Hello,

Our university robotics lab needs the frame of a small walking humanoid robot, with its drives, for research on balance and stepping. We want 21 driven axes. Each foot must be free to take any position and angle within reach, and the arms need only simple handling. We will build two a year.

It walks indoors on a dry, level floor and must be able to stand on one foot. Knee bend and forward hip swing should each reach 110 degrees. Each arm carries 0.5 kg, our hand included, 400 mm from the shoulder. Our hands clamp on a round stub 8 mm in diameter and 16 mm long. Visitors and cameras must see which way the robot faces, so it needs a light dummy head.

It may stand up to 1.5 m tall, must roll upright through a 900 mm door on its hoist, and may weigh 40 kg at most. The hoist is always attached. Its spreader has four hooks, 240 mm apart across and 200 mm apart fore and aft.

Power comes from our cabinet through one umbilical: 24 V DC, 40 A continuous, with a separate 24 V logic supply and a CAN bus. Average draw should be about 400 W. We need an emergency stop on the robot's back, to ISO 13850, wired into the cabinet's safety relay.

Our own machine shop makes the parts. It has three-axis mills and lathes, and one fitter. We can't pay for tooling that serves only this robot. Parts and shop hours together should stay below €60,000 a robot. Students will take joints apart, so ordinary hand tools should do.

Please send us a proposal.

Regards,
Robotics lab

# The design

## What standing on one foot asks

A foot with free position and angle needs six axes. Two legs take twelve, four an arm take eight, and the last one turns the trunk.

My mass budget is 31 kg. Adding up the pieces singly comes nearer 35 kg, so I size the joints with 35. The hard case is one foot on the floor with the trunk upright. I estimate 37 N m at hip roll and 18 N m at ankle roll, both still to be tested.

Thigh and shin are 280 mm each, with the ankle 70 mm above the floor. The hips stand at 608 mm, which leaves the knees bent about 28 degrees, ready to step. The head's top is at 608 + 586 + 155 = 1,349 mm.

With the trunk's middle over one ankle, the shin leans outward by 13 degrees, whose sine is (70 + 65 − 14) / 538. A whole foot plate would meet the ankle's pitch drum at 11. So plate and sole are notched under the drum, 60 mm wide and to within 47 mm of the ankle's middle, which allows 18 degrees. The drum's rim is then 70 − 36 × cos 18° − 101 × sin 18° = 4.6 mm off the floor. Toe and heel still reach as far out, so the foot balances over the same area.

## Motors beside the joints, because of the door

A motor in line with its gear needs no belt. At the elbow, though, it would end 457 mm from the middle, making the robot 913 mm wide. Laid beside the gear and passed through the arm, it leaves 2 × (295 + 49 + 44) = 776 mm. Hip roll and pitch, knee, ankle pitch, shoulder roll, elbow and the yaw axes get belts. Shoulder pitch, wrist and ankle roll have room along their axes and stay in line.

## Three hip axes through one point

Stacking roll above pitch would put the thigh under the hip, but it lengthens the leg and spoils the simple closed solution for foot position. I let yaw, roll and pitch cross at one point. The thigh then hangs 65 mm outboard on a cantilever. Its fork is tied behind and above, so the thigh swings from 15 degrees back to 125 forward.

## Gears and motors

Holding a pose draws current all the time, so the 400 W average favours high ratios. At 50:1 the knee's 28 N m would need 28 / (50 × 1.5 × 0.65) = 0.57 N m, with its belt, from a motor that gives 0.19. I use strain wave gears of 160:1, and 100:1 in the small joints.

Complete gear units come with housing and output bearing. The price aim decides for bare component sets, in drums that the shop can turn.

| Axis | Needed, N m | Motor × belt × gear × efficiency | Lasting / peak, N m |
|---|---|---|---|
| Hip roll | 37 | 0.19 × 2.5 × 160 × 0.65 = 49; gear 40 | 40 / 72 |
| Hip pitch | (2.3 kg × 0.14 m + 2.0 kg × 0.42 m + 3.0 kg × 0.56 m) × 9.81 = 28, straight leg held level | 0.1 × 2.5 × 160 × 0.65 | 26 / 64 |
| Knee | 30 kg × 9.81 × 0.068 m = 20 | 0.19 × 1.5 × 160 × 0.65 = 30; gear 28 | 28 / 64 |
| Ankle pitch | 32 kg × 9.81 × 0.08 m = 25, leaning forward | as knee | 28 / 64 |
| Ankle roll | 18 | 0.19 × 160 × 0.65 | 19.7 / 40 |
| Shoulder pitch | 3.5 kg × 9.81 × 0.2 m + 0.5 kg × 9.81 × 0.46 m = 9.1 | 0.1 × 160 × 0.65 | 10.4 / 15 |
| Shoulder roll | 9.1 | 0.1 × 2.75 × 160 × 0.65 | 28 / 32 |
| Elbow | 1.1 for the payload, plus the forearm | 0.05 × 1.5 × 100 × 0.7 | 5.2 / 19 |
| Yaw axes | turning only | as elbow | 5.2 / 19 |
| Wrist | turning only | 0.05 × 100 × 0.7 | 3.5 / 12 |

Link masses in this table are estimates. A straight leg can be held level only briefly.

## Keeping the thin cups centred

A strain wave cup suffers if its shaft tilts, so each shaft has its own bearings. At hip pitch and knee two double-row bearings stand 50 mm apart. The 72 N m roll peak puts 72 / 0.05 = 1.4 kN on each, of 3.8 kN static. At shoulder pitch the spacing is 29 mm, and 32 N m gives 1.1 kN.

The yaw shafts can be held from one side only. Each gets a matched pair of crossed roller bearings.

In the large joints a 6 mm cross pin ties the 15 mm shaft to the next link. At 72 N m it sees 72,000 / 15 / 28.3 = 170 MPa in shear, of some 700 that a hardened pin bears. The shaft is weaker where the pin crosses it, so its fatigue there has to be worked out.

## A trunk from slotted profile

A closed tube would twist less than slotted profile. But the profile is cheap, needs only sawing, drilling and tapping, and takes nuts anywhere for posts, clips and lifting gear. I use 30 mm for the spine and 20 mm for the shoulder beams, whose top face is closed. The beams limit shoulder pitch: at its 15 N m peak I expect about 2 degrees of twist, still to be tested.

The dummy head is a bought welding mask on two stays.

## What the shop makes

At two a year, castings would need patterns for this robot alone. Milling from the block needs none. Inside corners are mostly wide enough for ordinary end mills, and the two seats of each fork are bored in line.

| Pieces | Material | Process |
|---|---|---|
| Pelvis, yoke, limb links, ankle parts | 7075-T6 | milled |
| Gear drums and covers | 7075-T6 | turned, drilled |
| Motor sleeves | 6061-T6 | turned, slotted |
| Shafts | 42CrMo4 | turned, pin holes reamed |
| Spine, shoulder beams | 6063-T6 profile | sawn, drilled, ends tapped |
| Drive plate, foot plates | 6061-T6 | laser-cut |
| Mask stays, rear panel | 5052-H32 | laser-cut, stays bent |
| Beam clamps | 304 stainless | laser-cut |
| Bearing retainers | spring steel | laser-cut |
| Soles | rubber | water-jet cut from sheet |

The shop has no laser or water jet, so those blanks are cut to order. A die for the soles would serve this robot alone. Motors, gear sets, bearings, belts, pulleys, servo drives, sensors, plugs and lifting eyes are bought.

## Wiring and stopping

All 21 servo drives sit on one plate behind the spine, so only motor, encoder and sensor leads run down the limbs. They are held in P-clips, with a loop across each joint. The power board splits the supply into three fused branches.

The stop button has two contacts. One opens the board's switch, the other the cabinet's relay loop. The drives then short their motors, which damps the joints. There are no brakes, so the hoist must catch the robot.

## Building and servicing it

1. The hip yaw units are finished in the pelvis.
2. Each hip pitch joint is built on the bench. An anvil passes through the cantilever to back the far bearing, and must come out before the roll shaft goes in.
3. Belted gears are closed by covers that already carry input shaft and wave generator.
4. Belted motors slide 0.6 mm either way to set their belts.
5. The rear pedestal of each foot is tightened last, where its trunnion has put it.
6. Each finished leg goes onto its yaw shaft with four M4 screws, and comes off the same way.
7. Spine, arms and head follow, then boards and cables.

Hand tools do for belts, motors and whole limbs. Pressed shafts and pins need the shop's press.

## Check against the brief

| Target | Verdict |
|---|---|
| 21 axes | met |
| Foot free in position and angle | missed near the limits; six axes a leg, but roll is limited as listed below |
| Light dummy head | met, about 0.3 kg |
| 1.5 m tall | met, 1.35 m |
| 900 mm door | met, 776 mm with the arms hanging |
| 40 kg | met on estimate, 31 to 35 kg; to be weighed |
| 0.5 kg at 400 mm | met on estimate; reach 461 mm, 9.1 of 10.4 N m |
| Hand stub 8 × 16 mm | met |
| Knee and hip 110 degrees | met as travel, 130 and 125; a squat to 110 degrees on one leg, with the shin at the ankle's limit of 45 degrees and the weight over the ankle, would need 30 kg × 9.81 × 0.198 m = 58 N m at the knee, close to its peak of 64, so the controller must keep deep squats to both legs, and short, as 29 N m each is above the lasting 28 |
| Walking on a level floor | not shown; torques, speeds and power over a step have to be worked out, then tried on the hoist |
| Standing on one foot | to be tested with belt guards and stops fitted; hip roll 37 of 40 N m, ankle roll 18 of 19.7 without them |
| Hoist | fit to the spreader met; eyes 200 × 170 mm apart, so the slings pass outside the mask; the jerk of a caught fall on eyes, beams, yoke and the M5 screw that carries all below the trunk yaw to be worked out, then tested |
| 24 V, 40 A, separate logic supply, CAN | connections met; current to be tested |
| 400 W average | to be tested |
| Emergency stop to ISO 13850 | open; the button's direct opening and a performance level of at least c must be shown, and the whole chain tested |
| Ordinary hand tools | missed for pressed joints, met for the rest; may your fitter do the pressing, while students take off belts, motors and limbs? |
| No tooling for this robot alone | missed in a small way: drill jigs, the anvil and a nest for the shoulder; may the shop make them, in hours counted toward the €60,000? |
| €60,000 | not costed; quotes and shop hours must be added up before release; component gear sets, slotted profile, shared drums and the bought mask serve it |

These points stay open:

- Hip roll and ankle roll have little in hand, so added covers or batteries would use it up. Both sums must be redone with guards and stops; if they fail, hip roll needs a larger gear and ankle roll a stronger motor.
- A hard landing would overload the yaw bearings. Its force has to be worked out, and softer soles or larger bearings chosen to suit.
- No axis has a hard stop. Each needs a fixed one just past its working travel, cushioned to spare the gear; the blow that both must take from a runaway joint has to be worked out.
- Between 35 and 110 degrees of hip pitch the controller must narrow outward roll from 45 to 5 degrees, or the thigh meets the hip bracket. A fixed roll stop can't follow that limit, so the bracket also needs a buffer where the thigh would strike; its place and thickness have to be worked out. Is the narrowed roll enough for your stepping?
- The foot rolls 30 degrees one way, but only 18 with its outer edge up. At 21 the ankle drum would touch the floor. Do you need more than 18? Then the ankle must stand higher.
- The belts run open, so hands stay away while the power is on. That won't save every finger: all 15 need fixed guards, light enough for what hip roll and ankle roll have left. Whether the hip roll guards leave the thigh and its motor room to swing must be checked, and those at hip yaw need holes over two of each leg's screws.

## Bare belts and unstopped joints

Belt guards and joint stops aren't yet in the model that follows. Both hold up its release, for the students' safety. The model also lacks the buffer on each hip bracket.

design.py (build123d, millimetres) builds the pieces and their assembly, and ends with product, the parts list, where each made piece names the folder of its shop programs. Its other words: bodies: what moves as one, the first standing still; joins: how the copies of a body hold; joints: a tree, each at 0 in the pose drawn; couples: gears, screws, belts and cables; cables: drawn only; order: each copy with the way it comes from, and how far; show: about six seconds of the product at work; yearly: how many are made in a year; spec: the ratings, loads, sizes and flows of such a product; drives: what moves each axis; tools: tool points with their payload; balances: it walks, flies, swims or balances. Part 1 of 5:

FILE: design.py
"""Frame of a 21-axis research humanoid. It faces -y, so its left side is +x."""
import functools
import math
from collections import defaultdict
from contextlib import contextmanager

from build123d import *
from build123d.topology import SkipClean


# Skeleton. Heights in the trunk count from the hip axes.
HIP_HEIGHT, ANKLE_HEIGHT = 608, 70
HIP_X, THIGH_OUT, ANKLE_IN = 70, 65, 14
THIGH_L = SHIN_L = 280
SHOULDER_X, SHOULDER_Z, UPPER_ARM_L, WRIST_SEAT = 295, 496, 230, 178

LEAN = 1.2
SPLAY = {1: 3.3, -1: 4.6}
ARM_IN = {1: 3.6, -1: -1.1}

# Metric screws: pitch, clearance hole, counterbore
PITCH = {2: 0.4, 2.5: 0.45, 3: 0.5, 4: 0.7, 5: 0.8, 6: 1, 8: 1.25}
CLEAR = {2: 2.4, 2.5: 2.9, 3: 3.4, 4: 4.5, 5: 5.5, 6: 6.6}
CBORE = {3: 6, 4: 8, 5: 10, 6: 11}
FIT, TIGHT, SNUG, LEAD = 0.03, 0.02, 0.01, 0.4  # play of a spigot, interference of a pin and of a bearing seat (M7), lead-in chamfer

# Ball bearings: bore, outside, width, outside of the inner ring
BEARINGS = {"6902": (15, 28, 7, 19.2), "3902": (15, 28, 10, 19.2), "F686": (6, 13, 5, 8.2), "F685": (5, 11, 5, 6.9), "623": (3, 10, 4, 5.2)}
BEARING_FLANGES = {"F686": (15, 1.1), "F685": (12.5, 1)}  # diameter, thickness
SHAFT_D, RACE_D, SEAT_W, _ = BEARINGS["6902"]  # most joints run on two 6902
LEG_SEAT_W = BEARINGS["3902"][2]  # hip pitch and knee carry the roll moment on two double-row bearings: 3.8 kN each, 50 apart
SEAT_D = RACE_D - SNUG  # shafts are drawn at the bearings' bores, and are turned to k5
LAND_D, LIP_D = 19, 24  # shoulders that touch the inner ring only, the outer ring only
END_PLAY = 0.05
SPACER_BELLY, SPACER_LAND = LIP_D - 0.8, 1  # at shoulder pitch, elbow and wrist a spacer joins the inner rings, so the shaft's press passes no balls
# The yaw joints are held from one side only, by a matched pair of crossed roller bearings 20 x 36 x 8, face to face in one seat
ROLLER_BORE, ROLLER_OD, ROLLER_W, ROLLER_PCD, ROLLER_D = 20, 36, 8, 27.7, 3
YAW_SEAT_D, YAW_LAND_D, YAW_LIP_D, YAW_LIP = ROLLER_OD - SNUG, 25, 31, 3
YAW_SCREW = 5  # one screw in the shaft's end clamps both inner rings with 6 kN, and carries what hangs below
YAW_RING_D, YAW_RING_PCD, YAW_RING_SCREWS, YAW_RING_THREAD = 46, 41, 12, 6  # a ring clamps both outer rings against the seat's shoulder
# Each gear has a home sensor in its drum, which sees a notch in the output flange while the joint is straight
SENSOR_D, SENSOR_L, SENSOR_GAP, SENSOR_HOLE, NOTCH_D = 3, 22, 0.4, 3.1, 4


class Large:
    """Flat strain wave gear, size 20, and its drum. z = 0 is the ring's seat; the input is toward +z."""
    name, kind, ratio = "Large", "Large", 160
    od, seat, width, pcd, screws, pitch_d = 70, 0, 6, 62, 12, 50.8
    cup_face, boss_d, boss_t, cup_bore, cup_pcd, cup_screw, cup_screws, washer_t = -8, 32, 3, 16, 24, 4, 9, 1
    hub_d, hub_top, stub_d, bearing = 14, 10.5, 6, "F686"
    drum_d, lip, cavity_d, cover_top, nose_d, bearing_top = 72, 1.5, 54, 16, 26, 22
    flange_end, belt_w, flange_z, sleeve_top = -12.5, 9, 22.5, 20.5
    floor, drum_end, neck_d, neck_end, neck_pcd = -17, -20, 42, -30, 35
    notch, sensor_z = 135, -10.5


class Leg(Large):
    """Hip pitch and knee: the near bearing lies in the drum's neck, right under the cup, bored in one chucking with the ring's seat."""
    floor, drum_end, retainer_t, pilot_end, pilot_screw_z = -18, -21, 1, -44, -41


class Deep(Large):
    """Hip roll: the long cup of size 20, which bears 40 N m. It takes the same cover in the same place, clear of the thigh's swing,
    so its wider ring lies deeper, and its drum steps down and sinks into the bracket's cheek."""
    kind, seat, hub_d = "Deep", -1.5, 21
    cup_face, flange_end, sensor_z = -23, -27.5, -25.5
    floor, drum_end, neck_end, foot_d = -28, -31, -34, 66


class Small:
    """Flat strain wave gear, size 14, and its drum."""
    name, kind, ratio = "Small", "Small", 100
    od, seat, width, pcd, screws, pitch_d = 50, 0, 4.5, 44, 6, 35.56
    cup_face, boss_d, boss_t, cup_bore, cup_pcd, cup_screw, cup_screws, washer_t = -6.5, 24, 2, 10, 18.5, 3, 6, 1.5
    hub_d, hub_top, stub_d, bearing = 13, 9, 5, "F685"
    drum_d, lip, cavity_d, cover_top, nose_d, bearing_top = 52, 1, 38, 11.5, 18, 20.5
    flange_end, belt_w, flange_z, sleeve_top = -11.5, 6, 21, 19
    floor, first_bearing = -8, -12.5
    notch, sensor_z = 270, -8.2


NECK_SCREWS, NECK_DOWELS, DOWEL_D, DOWEL_L, DOWEL_IN = 6, (90, 270), 3, 10, 5.5  # two dowels take the drum's torque into the cheek
GREASE_DOWN, JACK_ANGLES = 3, (165, 345)  # the grease plugs lie so far from the drum's floor; threads that push the cover off the ring
FLAT = 0.5  # depth of the flats for set screws
CHEEK_R, CHEEK_T, FAR_CHEEK_T, EYE_R, EYE_T = 21, 16, 13, 19, 18
CHEEK_END = Large.neck_end - CHEEK_T  # inner face of the cheek that carries the drum
ROLL_CHEEK_T = Deep.neck_end - CHEEK_END
PIN_D, SMALL_PIN_D = 6 - TIGHT, 4 - TIGHT  # reamed for hardened ISO 8734 pins
LEG_GAP, HIP_GAP, ANKLE_GAP, SHOULDER_GAP = 22, 54, 78, 34  # between the cheeks of the forks
STUB_TOP, YAW_STUB_TOP, ELBOW_STUB_TOP = 43, 31, 44
DIRECT_FACE, WRIST_FACE = 26, 22.5  # motor faces where the motor is in line with its gear

# Motors: can diameter and length, shaft diameter and length, pilot, screw circle, encoder length, width and reach
MOTORS = {"Large": (38, 106, 6, 25, 13, 22, 18, 30, 21), "Medium": (32, 90, 6, 25, 13, 22, 16, 30, 21), "Small": (26, 76, 5, 22, 10, 19, 14, 18, 19)}
MOTOR_WALL, MOTOR_THREAD, PLUG = 4, 7, (6, 14, 6)  # the encoder's ribbon plug, 2 x 4 ways at 2.54

# HTD 3M belts and pulleys
BELT_PITCH, BELT_BACK, BELT_LAND = 3, 0.8, 0.38
BELT_TOOTH = [(0.35, 1.15), (0.65, 0.9), (0.85, 0.5), (0.95, 0)]
PINION_TEETH, PULLEY_TEETH, HIP_TEETH, SHOULDER_TEETH = 16, 24, 40, 44
PINION_HUB, PULLEY_HUB = 11.5, 14
BELT_SET, SET_HOLE = 0.6, 4.6  # each belted motor slides so far either way to set its belt, in slots or in wide holes under washers
MOTOR_PLAY = 2 * BELT_SET + 0.6
BELTS = {"Hip pitch belt": (99, HIP_TEETH, Large), "Knee belt": (90, PULLEY_TEETH, Large), "Shin belt": (100, PULLEY_TEETH, Large), "Hip roll belt": (74, HIP_TEETH, Large),
         "Shoulder belt": (94, SHOULDER_TEETH, Large), "Narrow belt": (71, PULLEY_TEETH, Small)}
_, IDLER_D, IDLER_W, _ = BEARINGS["623"]  # the idler is three ball bearings side by side
IDLER_DOWN, IDLER_BELT_TEETH, IDLER_PLATE_T, IDLER_FOOT = 54, 99, 4, 3.5


def pitch_r(teeth):
    return teeth * BELT_PITCH / (2 * math.pi)


def belt_runs(wheels):
    """Round wheels (x, y, r), anticlockwise: for each, the angle at which the belt meets it, its wrap and the straight run after it."""
    leave, runs = [], []
    for (x, y, r), (x2, y2, r2) in zip(wheels, wheels[1:] + wheels[:1]):
        apart = math.hypot(x2 - x, y2 - y)
        leave.append(math.atan2(y2 - y, x2 - x) - math.acos((r - r2) / apart))
        runs.append(math.sqrt(apart ** 2 - (r - r2) ** 2))
    return [(leave[k - 1], (leave[k] - leave[k - 1]) % math.tau, runs[k]) for k in range(len(wheels))]


def taut(wheels_at, teeth, low, high):
    """The wheels, moved between low and high until a belt of so many teeth is taut."""
    for _ in range(40):
        wheels = wheels_at(middle := (low + high) / 2)
        length = sum(w[2] * wrap + run for w, (_, wrap, run) in zip(wheels, belt_runs(wheels)))
        low, high = (middle, high) if length < teeth * BELT_PITCH else (low, middle)
    return wheels


WHEELS = {name: taut(lambda c: [(0, 0, pitch_r(big)), (round(c, 2), 0, pitch_r(PINION_TEETH))], teeth, 40, 150) for name, (teeth, big, _) in BELTS.items()}
HIP_PITCH_C, KNEE_C, SHIN_C, HIP_ROLL_C, SHOULDER_C, NARROW_C = (wheels[1][0] for wheels in WHEELS.values())
WHEELS["Idler belt"] = taut(lambda out: [(0, 0, pitch_r(SHOULDER_TEETH)), (IDLER_DOWN, -round(out, 2), IDLER_D / 2 + BELT_LAND + BELT_TOOTH[0][1]),
                                         (SHOULDER_C, 0, pitch_r(PINION_TEETH))], IDLER_BELT_TEETH, 15, 50)
BELTS["Idler belt"] = (IDLER_BELT_TEETH, SHOULDER_TEETH, Large)

# Legs
PLATE_T, THIGH_DEEP, SHIN_DEEP, WEB_T = 26, 35, 35, 10
THIGH_EDGE = [(CHEEK_R, 38 - THIGH_L, 100), (THIGH_DEEP, 132 - THIGH_L, 300), (EYE_R, -26, 100)]  # y, z, radius
SHIN_EDGE = [(SHIN_DEEP, SHIN_C - SHIN_L - 6, 60), (EYE_R, -26, 100)]
HIP_FORK_TOP, HIP_FORK_BACK, HIP_FRONT = 28, 31, -22
HIP_REAR = HIP_FRONT + HIP_GAP
HIP_FORK_HEEL, THIGH_ROOM = (41, -9), [(20, 20, 4.2), (23, 2, 5.2), (26.5, -8.5, 5.2)]  # a wall ties the cheeks behind the eye; its steps: y, top, corner
ANVIL_WAY, ROLL_PIN_Y = 20, -14  # an anvil reaches the pitch fork's far inner ring through hub and arm; the roll shaft's pin lies ahead of its way
BRACKET_TOP, BRACKET_ROOF, BRACKET_BACK, BRACKET_RIB, BRACKET_W = 104, 84, 44, -54, 75
# The leg is screwed to the finished yaw unit: two screws lie ahead of the pelvis, two under holes in its motor carrier
YAW_PLATE, YAW_PLATE_Z, YAW_SCREWS, YAW_SUNK, DRIVER_HOLE = (35, 76, 6), 98, (10, 66), 4, 6
YAW_COLLAR_D, YAW_PILOT = 34, (12, 2)
YAW_END, YAW_SHOULDER, YAW_HEX = Small.first_bearing - 2 * ROLLER_W, -32.5, 10  # underside of the bearings, the foot of the shaft, its hexagon
ARCH_UNDER, ARCH_TOP, ARCH_DEEP = 29, 47, 15
BLOCK_H, BLOCK_W, BLOCK_FRONT, BLOCK_BACK, BLOCK_SCREWS = 43, 58, -59, 45, (39, 25)
ANKLE_SEAT, ANKLE_DRUM_END, ANKLE_NECK_D, ANKLE_NECK_END, ANKLE_FLOOR, ANKLE_PIN = -80, -16, 54, -26, 12, -32
BLOCK_HOLLOW, PEDESTAL_HOLLOW = (-34, 24, 35, 6.5), (-35.5, 33, 25, 13)  # middle, width, height, depth
ANKLE_MOTOR, ANKLE_MOTOR_TURN, ANKLE_KEY = "Large", 60, 15
# A crossed roller bearing, 43 N m static, keeps the roll gear's cup centred while the foot bends
ANKLE_BEARING, ANKLE_RING_PCD, ANKLE_RING_SCREWS = ANKLE_NECK_END + YAW_LIP, 45, 6
END_SCREW, END_THREAD, END_DRILLED, END_WASHER, END_RECESS = 8, 9, 12, (19, 3), 2  # in the ends of knee shaft, ankle trunnion and ankle roll shaft
TAIL_BAR, TAIL_END, TAIL_H, TAIL_SCREW_X, TRUNNION_L, TRUNNION_IN, TRUNNION_D = 72, 88, 24, 23.7, 27, 17, 14
SOLE_T, SOLE_RIM, FOOT_T, FOOT_OUT, WAIST_R = 10, 20, 5, 18, 60
LOBES = ((-87, 94), (40, 90))  # y and radius of toe and heel
FOOT_NOTCH = (47, 30, 20)  # room for the ankle's pitch drum in the outer edge: x of its floor, half its width, corner radius
PEDESTAL_H = ANKLE_HEIGHT - SOLE_T - FOOT_T
PEDESTAL_W, PEDESTAL_BACK, PEDESTAL_FRONT, PEDESTAL_TOE = 62, -107, -125, -138
EAR_X, EAR_Y, EAR_T, CAP_R, CLAMP_GAP, FOOT_FLANGE = 38, -116, 7, 27, 0.15, 7  # the cap grips the shaft, and its ears seat before they yield
TOE_SCREWS, UNDER_SCREWS, HEEL_SCREWS = (10, -131), (22, -116), (28, TAIL_END + 8)  # x each side, y

# Motor sleeves: motor, outside diameter, length, screw circle, slots, their pitch, their floor from the axis
SLEEVE_FACE = -CHEEK_END + Large.sleeve_top
UPPER_ARM_T, ELBOW_END, ELBOW_PILOT_D, ELBOW_PCD = 20, -39, 32, 37
SLEEVES = {"Hip pitch sleeve": ("Medium", 44, LEG_GAP / 2 + SLEEVE_FACE - PLATE_T / 2, 38.5, 5, 10, 12.5),
           "Knee sleeve": ("Large", 52, LEG_GAP / 2 + SLEEVE_FACE - PLATE_T / 2, 44.5, 5, 11, 15),
           "Ankle sleeve": ("Large", 50, ANKLE_GAP / 2 - ANKLE_IN + SLEEVE_FACE - PLATE_T / 2, 44.5, 6, 11, 15),
           "Elbow sleeve": ("Small", 42, Small.sleeve_top - ELBOW_END, 36, 4, 11, 10.5)}
SLOT_W, SLOT_FIRST, SLEEVE_PLAY = 3.5, 7, 0.6
SLEEVE_TURN = 90  # the encoders point to the rear, clear of the screws that set the belt
BLOCK_BORE = MOTORS[ANKLE_MOTOR][0] + SLEEVE_PLAY
BARREL_R, BARREL_FRONT, BARREL_BACK = 29, -45, 10
BARREL_HOLLOW, NECK_HOLLOW = (50, 44), (24, -36, -66, -27)  # from behind: diameter and depth; width, top, bottom, floor
# Flanged sleeves: motor, outside diameter, length, flange diameter, screw circle, motor screws
FLANGED = {"Hip roll sleeve": ("Large", 49, Large.sleeve_top - Large.neck_end, 63, 56, 6),
           "Shoulder sleeve": ("Medium", 38, SHOULDER_GAP / 2 + SLEEVE_FACE + BARREL_FRONT, 52, 45, 3)}
FLANGE_T = 4
FLANGE_ANGLES = {"Hip roll sleeve": (30, 150, 210, 330), "Shoulder sleeve": (45, 135, 225, 315)}
FLANGE_HOLES = {"Hip roll sleeve": (0,), "Shoulder sleeve": (78, 102, 258, 282)}  # for the hook that draws the belt tight

# Trunk
PELVIS_TOP, PELVIS_T, PELVIS_BLOCK, SOCKET_W, SOCKET_END, SOCKET_FLOOR = 150, 22, 58, 40, 119, 126
YAW_SEAT = PELVIS_TOP - Small.cover_top
TAIL_W, TAIL_T = 36, 10  # motor carriers behind pelvis and yoke
SLIDE_L, SLIDE_W, SLIDE_SCREWS, YAW_SENSOR = 46, 30, 36, 30  # a yaw motor hangs on a slide, whose screws lie clear of belt and pinion
PEG_L, PEG_THREAD = 7, 6  # a screw stands on a sleeve in a blind hole at each end of the pelvis
# Slotted profiles: size, corner, slot, lip, depth and width of the chamber, core hole, its thread, offset of a web's face from the diagonal
SPINE, BEAM = (30, 3.5, 6.2, 3, 9.2, 16, 5, 6, 1.1), (20, 2.5, 5.2, 1.8, 6.3, 11, 4.2, 5, 1.7)
PROFILE_PLAY = 0.13  # a side, in sockets and slots
CAP_W, CAP_END, CAP_TOP, SPINE_TOP, SPINE_SCREW_Z = 35, 384, 412, 406, 223
TRUNK_SEAT = CAP_TOP - YAW_SHOULDER
YOKE_TOP = TRUNK_SEAT + Small.cover_top
YOKE_T, YOKE_R, YOKE_END, DRUM_D, DRUM_H, YOKE_BOSS_D, GUSSET_X, GUSSET_T = 29, 36, 80, 56, 20, 50, 49, 8
RIB_X, RIB_W, RIB_Y, YOKE_THREAD, YOKE_SCREWS = 12, 10, 29, 9, [(s * 31, -15, YOKE_TOP - YOKE_T) for s in (1, -1)]
BEAM_Z, BEAM_SOCKET, POST_W = YOKE_TOP - YOKE_T / 2, 18, 29
# Each beam lies 45 deep in a channel of the yoke, clamped under a steel strip by two through bolts: 1 kN on the inner one at 40 N m
BEAM_ROOT, BEAM_BOLTS, CHANNEL_END, CHANNEL_R, STRIP_T, ROOT_THREAD = 35, (41, 71), 30.5, 4.2, 4, 14
POST_X, POST_R, POST_BOSS = 241, 22, 25
PITCH_SEAT = POST_X + Large.neck_end
CARRIER_X, CARRIER_W, CARRIER_L, CARRIER_FOOT, CARRIER_BASE, CARRIER_TOP, EYE_Y = 100, 36, 196, -24.5, -6, 23, 85
CARRIER_CHEEKS, EYE_TURN = (-20, 42), 45
CARRIER_SCREW = (0, 4.5 - CARRIER_L / 2, CARRIER_FOOT)  # under the front end, where the chest's cover will go
CARRIER_HOLLOWS, CARRIER_WALL, CARRIER_HOLE = ((-74, -20), (50, 74)), 4.5, (27, -2, 22)  # from below; through the rear cheek
PIVOT_Y, PIVOT_Z, MASK_HALF = 30, 586, 102
STAY_T, STAY_W, STAY_FOOT, STAY_SCREW = 4, 20, 22, 14

# Arms
SHOULDER_LAND = POST_X + CHEEK_T + SEAT_W - SHOULDER_X  # where the shoulder block meets its bearing
SHOULDER_PIN, SHOULDER_SHAFT_END, SHOULDER_FLANGE = -18, -10, (40, 50)
ARM_W, ARM_WAIST, ARM_DEEP, ELBOW_R, FORK_ROOT = 32, 18, 24, 23, -30
FOREARM_IN, FOREARM_W, FOREARM_TOP, FOREARM_END, FOREARM_SCREW = -27, 26, -30, -55, -43
CHEEK_SCREWS = [(FOREARM_IN, y, -26) for y in (6, -6)]  # in the forearm's inner face, where its cover will go
TUBE_D, TUBE_WINDOW, SPIGOT_L, WRIST_EAR_X, WRIST_EAR_R, WRIST_EAR_T = 34, 8, 22, 28, 6, 5
PLUG_RELIEF = (3, 8)  # the bracket is bevelled over the wrist motor's plug
WRIST_STEP, WRIST_NOSE_D, WRIST_END, WRIST_SECOND, WRIST_STUB_D, WRIST_TIP = -21, 40, -36, -26, 8, -53

# Electrics, edge-on behind the spine
FIN_T, FIN_Y, FIN_Z, FIN_SCREWS_Z = 6, (SPINE[0] / 2 - SPINE[4], 186), (120, 320), (SPINE_SCREW_Z, 172)
FIN_FOOT, FIN_WINDOWS, WINDOWS_Y = (118, 86), ((160, 206), (212, 258), (272, 310)), (81, 105)
DRIVE, DRIVE_BLOCK, DRIVE_HOLE, DRIVE_ROWS, DRIVE_PITCH, DRIVE_Y = (42, 26, 14.5), 20, (17.5, 7.5), 7, 27.5, (57, 129)
LEG_AISLE, ARM_AISLE = 86, 158  # the harness runs behind each column of drives
# Plugs: the body's width, thickness and length; the socket's wall, the nose's length, the two corners cut off it as the key; pitch and diameter of power pins
PLUGS = {"Inlet plug": (20.8, 10.2, 17, 1, 10, 2.5, 10.9, 4.5),  # XT90
         "Supply plug": (15.6, 8.2, 12, 1, 7.5, 2, 7.2, 3.5),  # XT60
         "Drive plug": (10.2, 5.2, 9, 0.7, 5, 1.2, 5, 2),  # XT30
         "Encoder plug": (11.2, 4.2, 2.5, 0.5, 3.5, 0.8, 0, 0),  # JST GH, 8 ways
         "Bus plug": (7.4, 5, 5, 0.5, 3, 1, 0, 0),  # Micro-MaTch, 4 ways
         "Sensor plug": (6.2, 4.2, 2.5, 0.5, 3.5, 0.8, 0, 0)}  # JST GH, 4 ways
# A drive's sockets: the end that each looks out of (1 toward the spine), its place across and its height
DRIVE_SOCKETS = {name: Plane((end * DRIVE_BLOCK / 2, across, high), x_dir=(0, 0, 1), z_dir=(-end, 0, 0)).location for name, end, across, high in
                 (("Supply plug", 1, 4.6, 9.5), ("Bus plug", 1, -8.4, 8), ("Drive plug", -1, 6.6, 9.5), ("Encoder plug", -1, -6.2, 11.5))}
BOARD, BOARD_AT, BOARD_LIFT = (140, 56, 1.6), (122, 218), 3
BOARD_HOLES, BRANCH_PITCH = [(u, v) for u in (-65, 47) for v in (24, -24)], 17.5
INLET_CONNECTOR_L, INLET_OVERHANG, INLET_POLE = 27.1, 4, PLUGS["Inlet plug"][6] / 2  # XT90
BRANCH_CONNECTOR_L, FEED_PLUG_L, POLE = 10, 20, PLUGS["Supply plug"][6] / 2  # XT60
INLET_LEGS, BRANCH_LEGS, CONNECTOR_LEG_D = 24.6, 8, {"Inlet plug": 3.6, "Supply plug": 2.5}  # their legs lie so far behind the mouth
PANEL_W, PANEL_T, PANEL_Z, PANEL_SCREWS_Z, STOP_Z, INLET_Z = 30, 2, (FIN_FOOT[1], FIN_Z[1]), (91, 130, 274, 313), 294, 110
STOP_D, STOP_L, STOP_NOTCH, INLET_D, INLET_L, INLET_NOTCH, INLET_PINS = 16, 28, 35, 20, 24, 58, 9
TILT, TILT_AT, TILT_HOLES = (36, 18, 8), (176, 152), 29
RESISTOR, RESISTOR_AT, RESISTOR_HOLE, RESISTOR_FOOT, RESISTOR_LUGS = (27.3, 28, 14.8), (171, 250), (9.15, 9.9), 2.4, 51  # HS25 case
RESISTOR_SCREWS, TILT_SOCKET = [(k * RESISTOR_HOLE[0], k * RESISTOR_HOLE[1]) for k in (1, -1)], Pos(6, 0, TILT[2]) * Rot(180, 0, 0)

X, Y, Z = Vector(1, 0, 0), Vector(0, 1, 0), Vector(0, 0, 1)


def on_edge(low, high, z):
    """The point of a leg plate's rear edge at that height, over its web, and the way the edge looks."""
    slope = (high[0] - low[0]) / (high[1] - low[1])
    return ((PLATE_T - WEB_T) / 2, low[0] + slope * (z - low[1]), z), Vector(0, 1, -slope).normalized()


# P-clips of the harness, for the left side: link, size, screw, the way its face looks, the way from the screw to the loop
CLIP_T, CLIP_W, CLIP_TAB, CLIP_END, CLIP_HOLE, CLIP_BEND, CLIP_TOP = 1.2, 10, 8, 5, 4.4, 1, 2.6
CLIP_THREAD, FIN_EAR = 7, 16
CLIPS = {"leg root": ("pelvis", 10, (FIN_T / 2, LEG_AISLE - CLIP_TAB - 5, FIN_Z[0] - FIN_EAR / 2), X, Y),
         "hip": ("hip", 10, (0, BRACKET_BACK, 22), Y, Z),
         "upper thigh": ("thigh", 8, *on_edge(*THIGH_EDGE[1:], -84), -X),
         "lower thigh": ("thigh", 6, *on_edge(*THIGH_EDGE[:2], -200), -X),
         "shin": ("shin", 6, *on_edge(*SHIN_EDGE, -135), -X),
         "arm root": ("pelvis", 12, (FIN_T / 2, ARM_AISLE - CLIP_TAB - 6, FIN_Z[1] + FIN_EAR / 2), X, Y),
         "carrier": ("chest", 8, (CARRIER_X, 30, BEAM_Z + CARRIER_FOOT), -Z, Y),
         "beam": ("chest", 8, (200, BEAM[0] / 2, BEAM_Z), Y, -Z),
         "shoulder": ("upper arm", 8, (0, SHOULDER_GAP / 2 + FAR_CHEEK_T, -24), Y, X),
         "elbow": ("upper arm", 4, (-UPPER_ARM_T / 2, 0, -190), -X, Y)}


# Drawing aids

def side(x):
    """Sketch plane (y, z) at x."""
    return Plane.YZ.offset(x)


def front(y):
    """Sketch plane (x, z) at y; it extrudes toward -y."""
    return Plane.XZ.offset(-y)


def level(z):
    return Plane.XY.offset(z)


def facing(at, way, x=None):
    """A place whose z looks that way; its x is up, or along x, unless given."""
    return Plane(at, x_dir=x or (X if abs(Vector(way).Z) > 0.5 else Z), z_dir=way).location


def circle_of(pcd, angles, z=0, at=Location()):
    """Points on a bolt circle; angles may be a count."""
    angles = [360 * k / angles for k in range(angles)] if isinstance(angles, int) else angles
    return [(at * Rot(0, 0, a) * Pos(pcd / 2, 0, z)).position for a in angles]


def corners(width, depth):
    return [(u * width / 2, v * depth / 2) for u in (1, -1) for v in (1, -1)]


def outline(*points):
    """A face through (u, v) or (u, v, corner radius)."""
    spots, ends, edges = [Vector(*p[:2]) for p in points], [], []
    for k, point in enumerate(points):
        p = spots[k]
        a, b = (spots[k - 1] - p).normalized(), (spots[(k + 1) % len(spots)] - p).normalized()
        half, r = math.radians(a.get_angle(b)) / 2, point[2] if len(point) > 2 else 0
        ends.append((p + a * (r / math.tan(half)), p + (a + b).normalized() * (r / math.sin(half) - r), p + b * (r / math.tan(half))) if r else (p, None, p))
    for (start, middle, end), (after, _, _) in zip(ends, ends[1:] + ends[:1]):
        if middle is not None:
            edges.append(Edge.make_three_point_arc(start, middle, end))
        if (after - end).length > 1e-6:
            edges.append(Edge.make_line(end, after))
    face = Face(Wire(edges))
    return face if face.normal_at().Z > 0 else -face


def both_sides(*points):
    """The outline whose right half is given."""
    return outline(*points, *[(-p[0], *p[1:]) for p in reversed(points)])


def pocket(width, height, corner=8.2):
    return both_sides((width / 2, -height / 2, corner), (width / 2, height / 2, corner))


def inner_corners(sketch):
    def hollow(vertex):
        spots = [Vector(vertex) + Vector(math.cos(k * math.tau / 24 + 0.05), math.sin(k * math.tau / 24 + 0.05)) * 0.2 for k in range(24)]
        return sum(any(face.is_inside(p) for face in sketch.faces()) for p in spots) > 13
    return [vertex for vertex in sketch.vertices() if hollow(vertex)]


def chamfered(points):
    """A lathe profile (radius, z) from points (diameter, z) or (diameter, z, chamfer)."""
    spots, out = [Vector(p[0] / 2, p[1]) for p in points], []
    for k, point in enumerate(points):
        if len(point) > 2:
            out += [spots[k] + (spots[j] - spots[k]).normalized() * point[2] for j in (k - 1, (k + 1) % len(spots))]
        else:
            out.append(spots[k])
    return [(round(p.X, 4), round(p.Y, 4)) for p in out]


def section(points):
    """The half section of a round piece about z."""
    return Face(Wire.make_polygon([(r, 0, z) for r, z in chamfered(points)]))


def bore(*stages, point=False, lead=0):
    """The room of a stepped hole from z = 0 down: stages are (diameter, depth)."""
    points, top = [(0, 0)], 0
    if lead:
        points, top = [(0, 0), (stages[0][0] + 2 * lead, 0)], -lead
    for d, depth in stages:
        points, top = points + [(d, top), (d, -depth)], -depth
    return Solid.revolve(section(points + [(0, top - point * stages[-1][0] / 2 / math.tan(math.radians(70)))]), 360, Axis.Z)


def tapped(size, depth):
    return bore((size, depth), (round(size - PITCH[size], 1), depth + round(4 * PITCH[size])), point=True)


def counterbored(size, sunk, depth):
    return bore((CBORE[size], sunk), (CLEAR[size], depth))


def countersunk(size, depth):
    return bore((CLEAR[size], depth), lead=(2.24 * size - CLEAR[size]) / 2)


def drill(room, way, spots, clean=True):
    """Cuts that hole at each spot of a face that looks that way."""
    add([room.moved(facing(spot, way)) for spot in spots], clean=clean, mode=Mode.SUBTRACT)


def belt_slots(sleeve):
    """The middle lines of a flanged sleeve's slots, which point along the belt."""
    return [((p.X - BELT_SET, p.Y), (p.X + BELT_SET, p.Y)) for p in circle_of(FLANGED[sleeve][4], FLANGE_ANGLES[sleeve])]


def slot_face(start, end):
    """A slot for an M3 screw about that middle line."""
    with BuildSketch() as slot:
        SlotCenterPoint((Vector(start) + Vector(end)) / 2, end, CLEAR[3])
    return slot.sketch.face()


def clip_holes(*names):
    for name in names:
        drill(tapped(4, CLIP_THREAD), CLIPS[name][3], [CLIPS[name][2]])


def sensor_line(g, angle, outside, at=Location()):
    """Mouth, outward way and depth of a home sensor's hole, from that diameter in to the output flange."""
    mouth, end = [circle_of(d, [angle], g.sensor_z, at)[0] for d in (outside, g.boss_d)]
    return mouth, (mouth - end).normalized(), (outside - g.boss_d) / 2


def sensor_hole(mouth, way, depth):
    drill(bore((SENSOR_HOLE, depth)), way, [mouth])


def notch_at(g):
    return circle_of(g.boss_d, [g.notch], g.cup_face)[0]


def round_piece(points):
    with BuildPart() as piece:
        revolve(section(points), Axis.Z)
    return piece.part


def mirrored(part):
    with BuildPart() as piece:
        add(part)
        mirror(about=Plane.YZ, mode=Mode.REPLACE)
    return piece.part


# Standard and bought parts

SCREW_HEADS = {"ISO4762": {2.5: (4.5, 2.5, 2), 3: (5.5, 3, 2.5), 4: (7, 4, 3), 5: (8.5, 5, 4), 6: (10, 6, 5)},
               "ISO7380": {4: (7.6, 2.2, 2.5), 5: (9.5, 2.75, 3), 8: (14, 4.4, 5)}, "ISO10642": {2: (4.48, 0, 1.3), 3: (6.72, 0, 2), 4: (8.96, 0, 2.5), 5: (11.2, 0, 3)}, "ISO4026": {3: (3, 0, 1.5)}}
SCREW_KINDS = {"Cap screw": "ISO4762", "Button screw": "ISO7380", "Countersunk screw": "ISO10642", "Set screw": "ISO4026"}


def make_screw(standard, d, length):
    head, high, key = SCREW_HEADS[standard][d]
    top = {"ISO4762": [(d, 0), (head, 0), (head, high, 0.1 * d)], "ISO10642": [(d, (d - head) / 2), (head, 0)], "ISO4026": [(d, 0)],
           "ISO7380": [(d, 0), (head, 0), (head, 0.15 * high), (0.85 * head, 0.55 * high), (0.5 * head, high)]}[standard]
    with BuildPart() as screw:
        revolve(section([(0, -length), (d, -length, 0.12 * d), *top, (0, high)]), Axis.Z)
        with BuildSketch(level(high)):
            RegularPolygon(key / 2, 6, major_radius=False)
        extrude(amount=-0.4 * d, mode=Mode.SUBTRACT)
    return screw.part


LOCK_NUTS = {4: (7, 3.2, 5), 5: (8, 4.7, 6.2)}  # ISO 10511: across flats, height of the hexagon and over all


def make_lock_nut(d):
    flats, hexagon, high = LOCK_NUTS[d]
    with BuildPart() as nut:
        with BuildSketch():
            RegularPolygon(flats / 2, 6, major_radius=False)
            Circle(d / 2, mode=Mode.SUBTRACT)
        extrude(amount=hexagon)
        revolve(section([(d, hexagon), (flats - 0.5, hexagon), (flats - 0.5, high, 0.5), (d, high)]), Axis.Z)
    return nut.part


def clip_loop(size):
    """The middle of a P-clip's loop: along its face from the screw, and above it."""
    return CLIP_TAB + size / 2, size / 2 + CLIP_T


def make_clip(size):
    """The leads run along y above its origin; the screw is at +x."""
    (screw, high), upper = clip_loop(size), CLIP_TOP - CLIP_T / 2
    loop, bend, end = (size + CLIP_T) / 2, CLIP_BEND + CLIP_T / 2, screw + CLIP_END
    fall = math.degrees(math.asin((high - upper - bend) / (loop + bend)))
    root = (loop + bend) * math.cos(math.radians(fall))
    with BuildPart() as clip:
        with BuildLine(Plane.XZ) as path:
            Line((end, CLIP_T / 2), (0, CLIP_T / 2))
            CenterArc((0, high), loop, -90, -270 - fall)
            CenterArc((root, upper + bend), bend, 180 - fall, 90 + fall)
            Line((root, upper), (end, upper))
        with BuildSketch(Plane((end, 0, CLIP_T / 2), x_dir=Y, z_dir=-X)):
            Rectangle(CLIP_W, CLIP_T)
        sweep(path=path.line)
        with Locations((screw, 0)):
            Cylinder(CLIP_HOLE / 2, 10, mode=Mode.SUBTRACT)
        fillet(clip.edges().filter_by(Axis.Z).group_by(Axis.X)[-1], 0.4 * CLIP_W)
    return clip.part


def make_home_sensor():
    return round_piece([(0, 0), (SENSOR_D, 0, 0.2), (SENSOR_D, SENSOR_L), (0, SENSOR_L)])


def make_dowel(d, length):
    return round_piece([(0, 0), (d, 0, 0.1 * d), (d, length, 0.1 * d), (0, length)])


def make_ring(inside, outside, high):
    return round_piece([(inside, 0), (outside, 0), (outside, high), (inside, high)])


def make_inner_ring(size):
    d, _, width, land = BEARINGS[size]
    return round_piece([(d, 0, 0.3), (land, 0), (land, width), (d, width, 0.3)])


def make_outer_ring(size):
    """With its balls and seals, which lie below the faces."""
    _, d, width, land = BEARINGS[size]
    race = d - (d - land) * 0.45
    flange, thick = BEARING_FLANGES.get(size, (0, 0))
    foot = [(flange, 0), (flange, thick), (d, thick)] if flange else [(d, 0, 0.3)]
    return round_piece([(land + 0.1, 0.3), (race, 0.3), (race, 0), *foot, (d, width, 0.3), (race, width), (race, width - 0.3), (land + 0.1, width - 0.3)])


def make_roller_ring(outer):
    """The row of crossed rollers is drawn as one ridge on the inner ring, in the V of the outer one."""
    way, middle, half = 1 if outer else -1, ROLLER_W / 2, round(ROLLER_D * math.sqrt(0.5), 2)
    edge, track, seat = ROLLER_PCD + 0.5 * way, ROLLER_PCD + 0.5 * outer, ROLLER_OD if outer else ROLLER_BORE
    row = [(track, middle + half), (track + 2 * half, middle), (track, middle - half)]
    return round_piece([(edge, 0), (seat, 0, 0.4), (seat, ROLLER_W, 0.4), (edge, ROLLER_W), *(row if outer else [(edge, middle + half), *row, (edge, middle - half)])])


def make_circular_spline(g):
    with BuildPart() as ring:  # the fine teeth are drawn as smooth faces
        revolve(section([(1.002 * g.pitch_d, g.seat), (g.od, g.seat, 0.3), (g.od, g.width, 0.3), (1.002 * g.pitch_d, g.width)]), Axis.Z)
        drill(bore((CLEAR[3], g.width - g.seat)), Z, circle_of(g.pcd, g.screws, g.width))
    return ring.part


def make_flexspline(g):
    d, wall, top = 0.993 * g.pitch_d, 0.5, g.cup_face + g.boss_t
    with BuildPart() as cup:
        revolve(section([(g.cup_bore, g.cup_face), (g.boss_d, g.cup_face), (g.boss_d, g.cup_face + wall), (d - 0.6, g.cup_face + wall, 1.2), (d - 0.6, g.seat - 0.6), (d, g.seat),
                         (d, g.width), (d - 1.8, g.width), (d - 1.8, g.cup_face + 2 * wall, 1), (g.boss_d, g.cup_face + 2 * wall), (g.boss_d, top), (g.cup_bore, top)]), Axis.Z)
        drill(bore((CLEAR[g.cup_screw], g.boss_t)), Z, circle_of(g.cup_pcd, g.cup_screws, top))
    return cup.part


def set_screw_z(g):
    return (g.width + g.hub_top) / 2


def make_wave_generator(g):
    d, top = 0.993 * g.pitch_d - 2, g.width - 0.2
    with BuildPart() as plug:  # oval plug and thin ball bearing in one
        revolve(section([(g.stub_d, g.seat + 0.6), (d, g.seat + 0.6, 0.3), (d, top), (d - 3, top), (d - 3, top - 2), (d - 9, top - 2), (d - 9, top), (g.hub_d, top), (g.hub_d, g.hub_top), (g.stub_d, g.hub_top)]), Axis.Z)
        drill(bore((3, g.hub_d / 2)), X, [(g.hub_d / 2, 0, set_screw_z(g))])
    return plug.part


def make_motor_can(size):
    """Origin: the middle of the mounting face, the shaft toward +z."""
    d, length, shaft, _, pilot, pcd, *_ = MOTORS[size]
    with BuildPart() as can:
        revolve(section([(0, -length), (d, -length, 0.4), (d, 0, 0.4), (pilot - FIT, 0), (pilot - FIT, 1.5, 0.3), (shaft + 0.06, 1.5), (shaft + 0.06, 6 - length), (0, 6 - length)]), Axis.Z)
        drill(bore((3, MOTOR_THREAD)), Z, circle_of(pcd, 6))
    return can.part


def make_motor_rotor(size):
    _, length, shaft, out, *_ = MOTORS[size]
    with BuildPart() as rotor:
        revolve(section([(0, 6.05 - length), (shaft, 6.05 - length), (shaft, out, 0.3), (0, out)]), Axis.Z)
        with Locations((shaft - FLAT, 0, 2 + out)):
            Box(shaft, shaft, 2 * out - 4, mode=Mode.SUBTRACT)
    return rotor.part


def plug_x(size):
    return MOTORS[size][8] - PLUG[0] / 2 - 2


def plug_nose():
    """One corner is cut off as the key."""
    u, v = PLUG[0] / 2 - 1, PLUG[1] / 2 - 1
    return Solid.extrude(outline((-u, -v), (u, -v), (u, v - 1.5), (u - 1.5, v), (-u, v)), (0, 0, 4))


def make_encoder(size):
    """Origin: the motor's rear face. Its socket takes the encoder's lines only; the motor's two flying leads come out beside it."""
    d, *_, length, wide, reach = MOTORS[size]
    with BuildPart() as case:
        with BuildSketch():
            Circle(min(d, 30) / 2)
            add(outline((0, -wide / 2), (reach, -wide / 2, 3), (reach, wide / 2, 3), (0, wide / 2)))
        extrude(amount=-length)
        with Locations((plug_x(size), 0, -length)):
            add(plug_nose(), mode=Mode.SUBTRACT)
    return case.part


def make_ribbon_plug():
    with BuildPart() as plug:
        Box(*PLUG, align=(Align.CENTER, Align.CENTER, Align.MAX))
        add(plug_nose())
    return plug.part


def keyed_section(name, inset=0):
    wide, thick, _, wall, _, key, *_ = PLUGS[name]
    u, v, key = thick / 2 - inset, wide / 2 - inset, key + (wall - inset) / 2
    return both_sides((u, -v), (u, v - key), (u - key, v))


def keyed_nose(name):
    """What goes into the socket, whose pins stand in its holes. Origin: the socket's mouth."""
    *_, wall, long, _, pitch, pin = PLUGS[name]
    with BuildPart() as nose:
        extrude(keyed_section(name, wall), amount=long, dir=Z)
        if pin:
            drill(bore((pin, long - 1)), Z, [(0, k * pitch / 2, long) for k in (1, -1)])
    return nose.part


def make_plug(name, length=None):
    with BuildPart() as plug:
        extrude(keyed_section(name), amount=length or PLUGS[name][2], dir=-Z)
        add(keyed_nose(name))
    return plug.part


def make_shroud(plug, length):
    """The half of an XT60 or XT90 that has the pins."""
    with BuildPart() as shroud:
        extrude(keyed_section(plug), amount=length, dir=Z)
        add(keyed_nose(plug), mode=Mode.SUBTRACT)
    return shroud.part


def make_board_connector(plug, half, legs):
    """Half an XT60 or XT90 on two solder legs."""
    _, thick, *_, pitch, _ = PLUGS[plug]
    with BuildPart() as connector:
        add(half)
        with BuildSketch(side(0)):
            with Locations((pitch / 2, legs), (-pitch / 2, legs)):
                Circle(CONNECTOR_LEG_D[plug] / 2)
        extrude(amount=-thick / 2 - BOARD[2] - 1)
    return connector.part


def pulley_screw(teeth, g):
    """Height above the underside, and length, of a pulley's set screw."""
    return g.belt_w / 2 + 1.5 if g is Small else g.belt_w + 6.5, 3 if teeth == PINION_TEETH else 4


def pulley_grooves(teeth):
    with BuildSketch() as grooves:
        with PolarLocations(pitch_r(teeth) - BELT_LAND, teeth):
            add(outline((0.3, 1.05), (-1.28, 0.9, 0.8), (-1.28, -0.9, 0.8), (0.3, -1.05)))
    return grooves.sketch


def make_pinion(g):
    """It has no flanges, so it slides into its belt; the gear's pulley guides the belt."""
    tips, top = pitch_r(PINION_TEETH) - BELT_LAND, g.belt_w + 3
    over = [(PINION_HUB, top), (PINION_HUB, top + 7, 0.4), (g.stub_d, top + 7)] if g is Large else [(g.stub_d, top)]
    with BuildPart() as pinion:
        revolve(section([(g.stub_d, 0), (2 * tips, 0, LEAD), (2 * tips, top, LEAD), *over]), Axis.Z)
        extrude(pulley_grooves(PINION_TEETH), amount=top, mode=Mode.SUBTRACT)
        drill(bore((3, tips)), X, [(tips, 0, pulley_screw(PINION_TEETH, g)[0])])
    return pinion.part


def make_pulley(teeth, g):
    """Origin: under the first flange. A gear's pulley has a nose that bears on the inner ring of its bearing."""
    tips, top = pitch_r(teeth) - BELT_LAND, g.belt_w + 3
    flange, nose = round(2 * tips + 3.7), BEARINGS[g.bearing][3] - 0.2
    under = [(g.stub_d, g.bearing_top - g.flange_z), (nose, g.bearing_top - g.flange_z), (nose, 0)]
    over = [(PULLEY_HUB, top), (PULLEY_HUB, top + 7, 0.4), (g.stub_d, top + 7)] if g is Large else [(g.stub_d, top)]
    dish = [(flange - 5, top), (flange - 5, top - 2), (flange - 12, top - 2), (flange - 12, top)] if teeth >= HIP_TEETH else []
    with BuildPart() as pulley:
        revolve(section([*under, (flange, 0), (flange, 1), (2 * tips, 1), (2 * tips, top - 1), (flange, top - 1), (flange, top), *dish, *over]), Axis.Z)
        extrude(level(1) * pulley_grooves(teeth), amount=top - 2, mode=Mode.SUBTRACT)
        drill(bore((3, flange / 2)), X, [(flange / 2, 0, pulley_screw(teeth, g)[0])])
    return pulley.part


def belt_point(wheels, s, out):
    """The point s along the belt's pitch line and so far outside it."""
    for (x, y, r), (start, wrap, run) in zip(wheels, belt_runs(wheels)):
        if s <= r * wrap + run + 1e-6:
            a, on = start + min(s / r, wrap), max(s - r * wrap, 0)
            return x + (r + out) * math.cos(a) - on * math.sin(a), y + (r + out) * math.sin(a) + on * math.cos(a)
        s -= r * wrap + run


def groove_angle(wheels, k, teeth, near):
    """The turn of wheel k, near that angle, at which its grooves take the belt's teeth."""
    runs = belt_runs(wheels)
    s = sum(w[2] * wrap + run for w, (_, wrap, run) in zip(wheels[:k], runs))
    angle = math.degrees(runs[k][0] + (BELT_PITCH / 2 - s) / wheels[k][2])
    return angle + round((near - angle) * teeth / 360) * 360 / teeth

def make_belt(name):
    (teeth, _, g), wheels, back, s = BELTS[name], WHEELS[name], [], 0
    tooth = [(-u, deep) for u, deep in reversed(BELT_TOOTH)] + BELT_TOOTH
    inside = [belt_point(wheels, (k + 0.5) * BELT_PITCH + u, -BELT_LAND - deep) for k in range(teeth) for u, deep in tooth]
    for (_, _, r), (_, wrap, run) in zip(wheels, belt_runs(wheels)):
        back.append([belt_point(wheels, s + r * wrap * part, BELT_BACK) for part in (0, 0.5, 1)])
        s += r * wrap + run
    with BuildPart() as belt:
        with BuildSketch():
            with BuildLine():
                for arc, after in zip(back, back[1:] + back[:1]):
                    ThreePointArc(*arc)
                    Line(arc[2], after[0])
            make_face()
            Polygon(*inside, align=None, mode=Mode.SUBTRACT)
        extrude(amount=g.belt_w / 2, both=True)
    return belt.part


SLOT_NUTS = {5: (17, 10.6, 5, 3.2, 5.9, 0.9), 4: (11.5, 8, 3.7, 2.4, 4.8, 0.8)}  # by thread: length, width, thickness, upright side, rib


def make_slot_nut(thread):
    length, wide, thick, edge, neck, rib = SLOT_NUTS[thread]
    with BuildPart() as nut:
        with BuildSketch(side(0)):
            add(both_sides((wide / 2 - thick + edge, -thick), (wide / 2, -edge), (wide / 2, 0), (neck / 2, 0), (neck / 2, rib)))
        extrude(amount=length / 2, both=True)
        Hole(thread / 2)
    return nut.part


def make_eye_bolt():
    with BuildPart() as bolt:  # DIN 580 M8
        revolve(section([(0, -13), (8, -13, 0.7), (8, 0), (20, 0), (20, 2.7), (4.5, 6), (0, 6)]), Axis.Z)
        with Locations(Location((0, 0, 18.2), (90, 0, 0))):
            Torus(14, 4)
    return bolt.part


def make_servo_drive():
    """Potted module on its heat plate. Its four sockets, each of another kind, lie flat on top: supply and bus at one end, motor and encoder at the other."""
    long, wide, high = DRIVE
    with BuildPart() as drive:
        for length, corner, top in ((long, 2, 2), (long - 13, 1, 5), (DRIVE_BLOCK, 0.5, high)):
            with BuildSketch():
                RectangleRounded(length, wide, corner)
            extrude(amount=top)
        add([socket * keyed_nose(name) for name, socket in DRIVE_SOCKETS.items()], mode=Mode.SUBTRACT)
        drill(bore((CLEAR[2.5], 2)), Z, [(k * DRIVE_HOLE[0], k * DRIVE_HOLE[1], 2) for k in (1, -1)])
    return drive.part


def make_brake_resistor():
    """In its aluminium case, with two feet and a lug at each end."""
    long, wide, high = RESISTOR
    with BuildPart() as resistor:
        with BuildSketch(side(0)):
            add(both_sides((wide / 4, 0), (wide / 4, high, 4)))
        extrude(amount=long / 2, both=True)
        with BuildSketch():
            with Locations(*[(k * RESISTOR_HOLE[0], k * wide / 4) for k in (1, -1)]):
                RectangleRounded(long - 2 * RESISTOR_HOLE[0], wide / 2, 1)
        extrude(amount=RESISTOR_FOOT)
        with BuildSketch(side(0)):
            with Locations((0, high / 2)):
                Circle(1.2)
        extrude(amount=RESISTOR_LUGS / 2, both=True)
        drill(bore((3.2, RESISTOR_FOOT)), -Z, RESISTOR_SCREWS)
    return resistor.part


def make_tilt_sensor():
    long, wide, high = TILT
    with BuildPart() as sensor:
        for length, top in ((long, 2), (TILT_HOLES - 7, high)):
            with BuildSketch():
                RectangleRounded(length, wide, 2)
            extrude(amount=top)
        add(TILT_SOCKET * keyed_nose("Sensor plug"), mode=Mode.SUBTRACT)
        drill(bore((CLEAR[2.5], 2)), Z, [(k * TILT_HOLES / 2, 0, 2) for k in (1, -1)])
    return sensor.part


def make_stop_body():
    return round_piece([(0, -STOP_L), (15, -STOP_L), (15, -10), (STOP_D, -10), (STOP_D, 0), (20, 0), (20, 5), (12, 5), (12, 13), (0, 13)])


def make_stop_head():
    return round_piece([(0, 13), (16, 13), (30, 17), (30, 23), (22, 26), (0, 27)])


def make_inlet():
    with BuildPart() as socket:
        revolve(section([(0, -INLET_L), (18, -INLET_L), (18, -10), (INLET_D, -10), (INLET_D, 0), (26, 0), (26, 2), (22, 2), (22, 12), (18, 12), (18, 3), (0, 3)]), Axis.Z)
        with BuildSketch(level(3)):
            with PolarLocations(INLET_PINS / 2, 2, start_angle=90):
                Circle(1.75)
            with Locations(*circle_of(12, (-30, 0, 30, 150, 180, 210))):
                Circle(0.5)
        extrude(amount=8)
    return socket.part


MASK_ROWS = [(-66, 88, -130, 110), (-48, 92, -141, 110), (-30, 96, -148, 110), (-12, 99, -150, 110), (6, 101, -147, 110), (24, 101, -140, 110), (42, 99, -128, 110),
             (60, 98, -113, 110), (78, 97, -104, 108), (96, 95, -94, 103), (112, 90, -84, 95), (126, 81, -72, 84), (138, 67, -57, 69), (147, 49, -39, 51), (153, 27, -17, 29), (155, 8, 0, 12)]
MASK_WALL, MASK_FULL, WINDOW_W, WINDOW_Z, LENS = 2, 2.5, 148, (43, 134), (108, 68)
WINDOW_ARCH, CATCH_AT, CATCH_D = 6, (81, -66, 86), 8  # a catch on each side holds the window
BAND_HALF, BAND_DROP, BAND_TILT, BAND_W = 92, 78, 18, 22


@functools.cache
def mask_body(inset):
    wires = []
    for k, (z, half, ahead, behind) in enumerate(MASK_ROWS):
        high = inset * max(0, (z - 96) / (MASK_ROWS[-1][0] - 96))
        spots = []
        for turn in range(28):
            c, s = math.cos(turn * math.tau / 28 + math.pi / 2), math.sin(turn * math.tau / 28 + math.pi / 2)
            reach = (abs(c) ** MASK_FULL + abs(s) ** MASK_FULL) ** (-1 / MASK_FULL)
            deep = behind - 6 if s > 0 else 6 - ahead
            spots.append(((half - inset) * c * reach, 6 + (deep - inset) * s * reach, z - high - (k == 0) * inset))
        wires.append(Wire([Edge.make_spline(spots, periodic=True, parameters=list(range(29)))]))
    return Solid.make_loft(wires)


def window_room():
    low, high = WINDOW_Z
    with BuildPart() as room:
        with BuildSketch(front(-20)):
            add(both_sides((20, low + WINDOW_ARCH / 2, 90), (WINDOW_W / 2, low - WINDOW_ARCH, 15), (WINDOW_W / 2, high - 14, 26), (25, high + 1, 100)))
        extrude(amount=150)
    return room.part


def make_mask_shell():
    with BuildPart() as shell:
        add(mask_body(-2))
        with BuildSketch(side(0)):  # the chin guard stands proud below a crease
            add(outline((-170, WINDOW_Z[0] - 8), (-100, WINDOW_Z[0] - 8, 80), (-20, 22), (-20, -90), (-170, -90)))
        extrude(amount=120, both=True, mode=Mode.INTERSECT)
        add(mask_body(0))
        add(mask_body(MASK_WALL), mode=Mode.SUBTRACT)
        with BuildSketch(side(0)):  # open below and behind
            add(outline((-170, -38), (-25, -62, 30), (38, -38, 30), (52, 70, 150), (90, 170), (150, 170), (150, -90), (-170, -90)))
        extrude(amount=120, both=True, mode=Mode.SUBTRACT)
        add(window_room(), mode=Mode.SUBTRACT)
        for s in (1, -1):
            with BuildSketch(side(s * MASK_HALF)):
                Circle(15)
            extrude(amount=-s * 6)
            drill(bore((CLEAR[6], 8)), X * s, [(s * MASK_HALF, 0, 0)])
            add(bore((CATCH_D, 3)).moved(facing((s * CATCH_AT[0], *CATCH_AT[1:]), (s, -0.7, 0.2))))
    return shell.part


def make_mask_window():
    with BuildPart() as pane:
        add(mask_body(-1.5))
        with BuildSketch(front(-20)):  # the cover lens
            with Locations((0, sum(WINDOW_Z) / 2)):
                RectangleRounded(*LENS, 2)
        extrude(amount=150, mode=Mode.INTERSECT)
        add(mask_body(0))
        add(mask_body(MASK_WALL), mode=Mode.SUBTRACT)
        add(window_room(), mode=Mode.INTERSECT)
    return pane.part


def make_headband():
    hanging = Plane.XZ.rotated((BAND_TILT, 0, 0))
    with BuildPart() as band:
        with BuildSketch(hanging):
            Ellipse(BAND_HALF, BAND_DROP - 8)
            Ellipse(BAND_HALF - 2, BAND_DROP - 10, mode=Mode.SUBTRACT)
        extrude(amount=BAND_W / 2, both=True)
        with BuildSketch(hanging):  # ratchet case
            Ellipse(BAND_HALF + 4, BAND_DROP)
            Ellipse(BAND_HALF - 1, BAND_DROP - 9, mode=Mode.SUBTRACT)
            Rectangle(124, BAND_DROP + 5, align=(Align.CENTER, Align.MAX), mode=Mode.INTERSECT)
        extrude(amount=BAND_W / 2 + 4, both=True)
        with Locations(Rot(BAND_TILT, 0, 0) * Pos(0, 0, -BAND_DROP - 6)):  # its knob
            Cylinder(19, 20)
        for s in (1, -1):
            with BuildSketch(side(s * (MASK_HALF - 6))):
                Circle(14)
            extrude(amount=-s * 12)
            drill(bore((6, 12)), X * s, [(s * (MASK_HALF - 6), 0, 0)])
    return band.part


def make_mask_knob():
    with BuildPart() as knob:
        revolve(section([(0, -18), (6, -18, 0.6), (6, 0), (30, 0), (30, 15, 2), (0, 15)]), Axis.Z)
        with BuildSketch():
            with PolarLocations(16, 12):
                Circle(2)
        extrude(amount=15, mode=Mode.SUBTRACT)
    return knob.part


# Gear drums, shafts and sleeves. Lathe profiles are (diameter, z) or (diameter, z, chamfer)

def ring_seat(g):
    """From the cavity's mouth over the ring's seat and lip to the outside."""
    return [(g.cavity_d, g.seat), (g.od + FIT, g.seat), (g.od + FIT, g.lip, 0.2), (g.drum_d, g.lip, 0.2)]


def cover_seat(g):
    return [(g.cavity_d, g.width), (g.od + FIT, g.width), (g.od + FIT, g.width - g.lip, 0.2), (g.drum_d, g.width - g.lip, 0.2)]


def input_seat_d(g):
    return BEARINGS[g.bearing][1] - SNUG


def cover_profile(g):
    """A flanged bearing goes in from each side, so the wave generator is held both ways."""
    flange, thick = BEARING_FLANGES[g.bearing]
    low, top, d = g.hub_top + 0.5 + thick, g.bearing_top - thick, input_seat_d(g)
    inside = [(g.cavity_d, low)] if g is Large else [(flange + 1.5, low), (flange + 1.5, g.width + 1), (g.cavity_d, g.width + 1)]
    return [*cover_seat(g), (g.drum_d, g.cover_top, 0.5), (g.nose_d, g.cover_top), (g.nose_d, top, 0.8), (d, top, 0.3), (d, low, 0.3), *inside]


def housing_profile(g, pilot_end, inside=None):
    """Its pilot goes into the fork's near seat; inside runs from there up to the floor."""
    wall = [(g.drum_d, Large.drum_end, 1), (g.foot_d, Large.drum_end), (g.foot_d, g.drum_end, 1)] if g is Deep else [(g.drum_d, g.drum_end, 1)]
    return [*ring_seat(g), *wall, (g.neck_d, g.drum_end), (g.neck_d, g.neck_end, 0.3), (SEAT_D - FIT, g.neck_end),
            (SEAT_D - FIT, pilot_end, LEAD), *(inside or [(LIP_D, pilot_end), (LIP_D, g.floor)]), (g.cavity_d, g.floor)]


def input_profile(g, top):
    collar = BEARINGS[g.bearing][3] - 0.2
    return [(0, 0.6), (g.stub_d, 0.6, 0.3), (g.stub_d, g.hub_top), (collar, g.hub_top), (collar, g.hub_top + 0.5), (g.stub_d, g.hub_top + 0.5), (g.stub_d, top, 0.3), (0, top)]


def output_head(g, shoulder, land=LAND_D, seat=SHAFT_D):
    """Pilot, flange and shoulder of an output shaft."""
    top = g.cup_face + g.boss_t - 0.5
    return [(0, top), (g.cup_bore - FIT, top, 0.3), (g.cup_bore - FIT, g.cup_face), (g.boss_d, g.cup_face, 0.2), (g.boss_d, g.flange_end, 0.2),
            (land, g.flange_end), (land, shoulder), (seat, shoulder)]
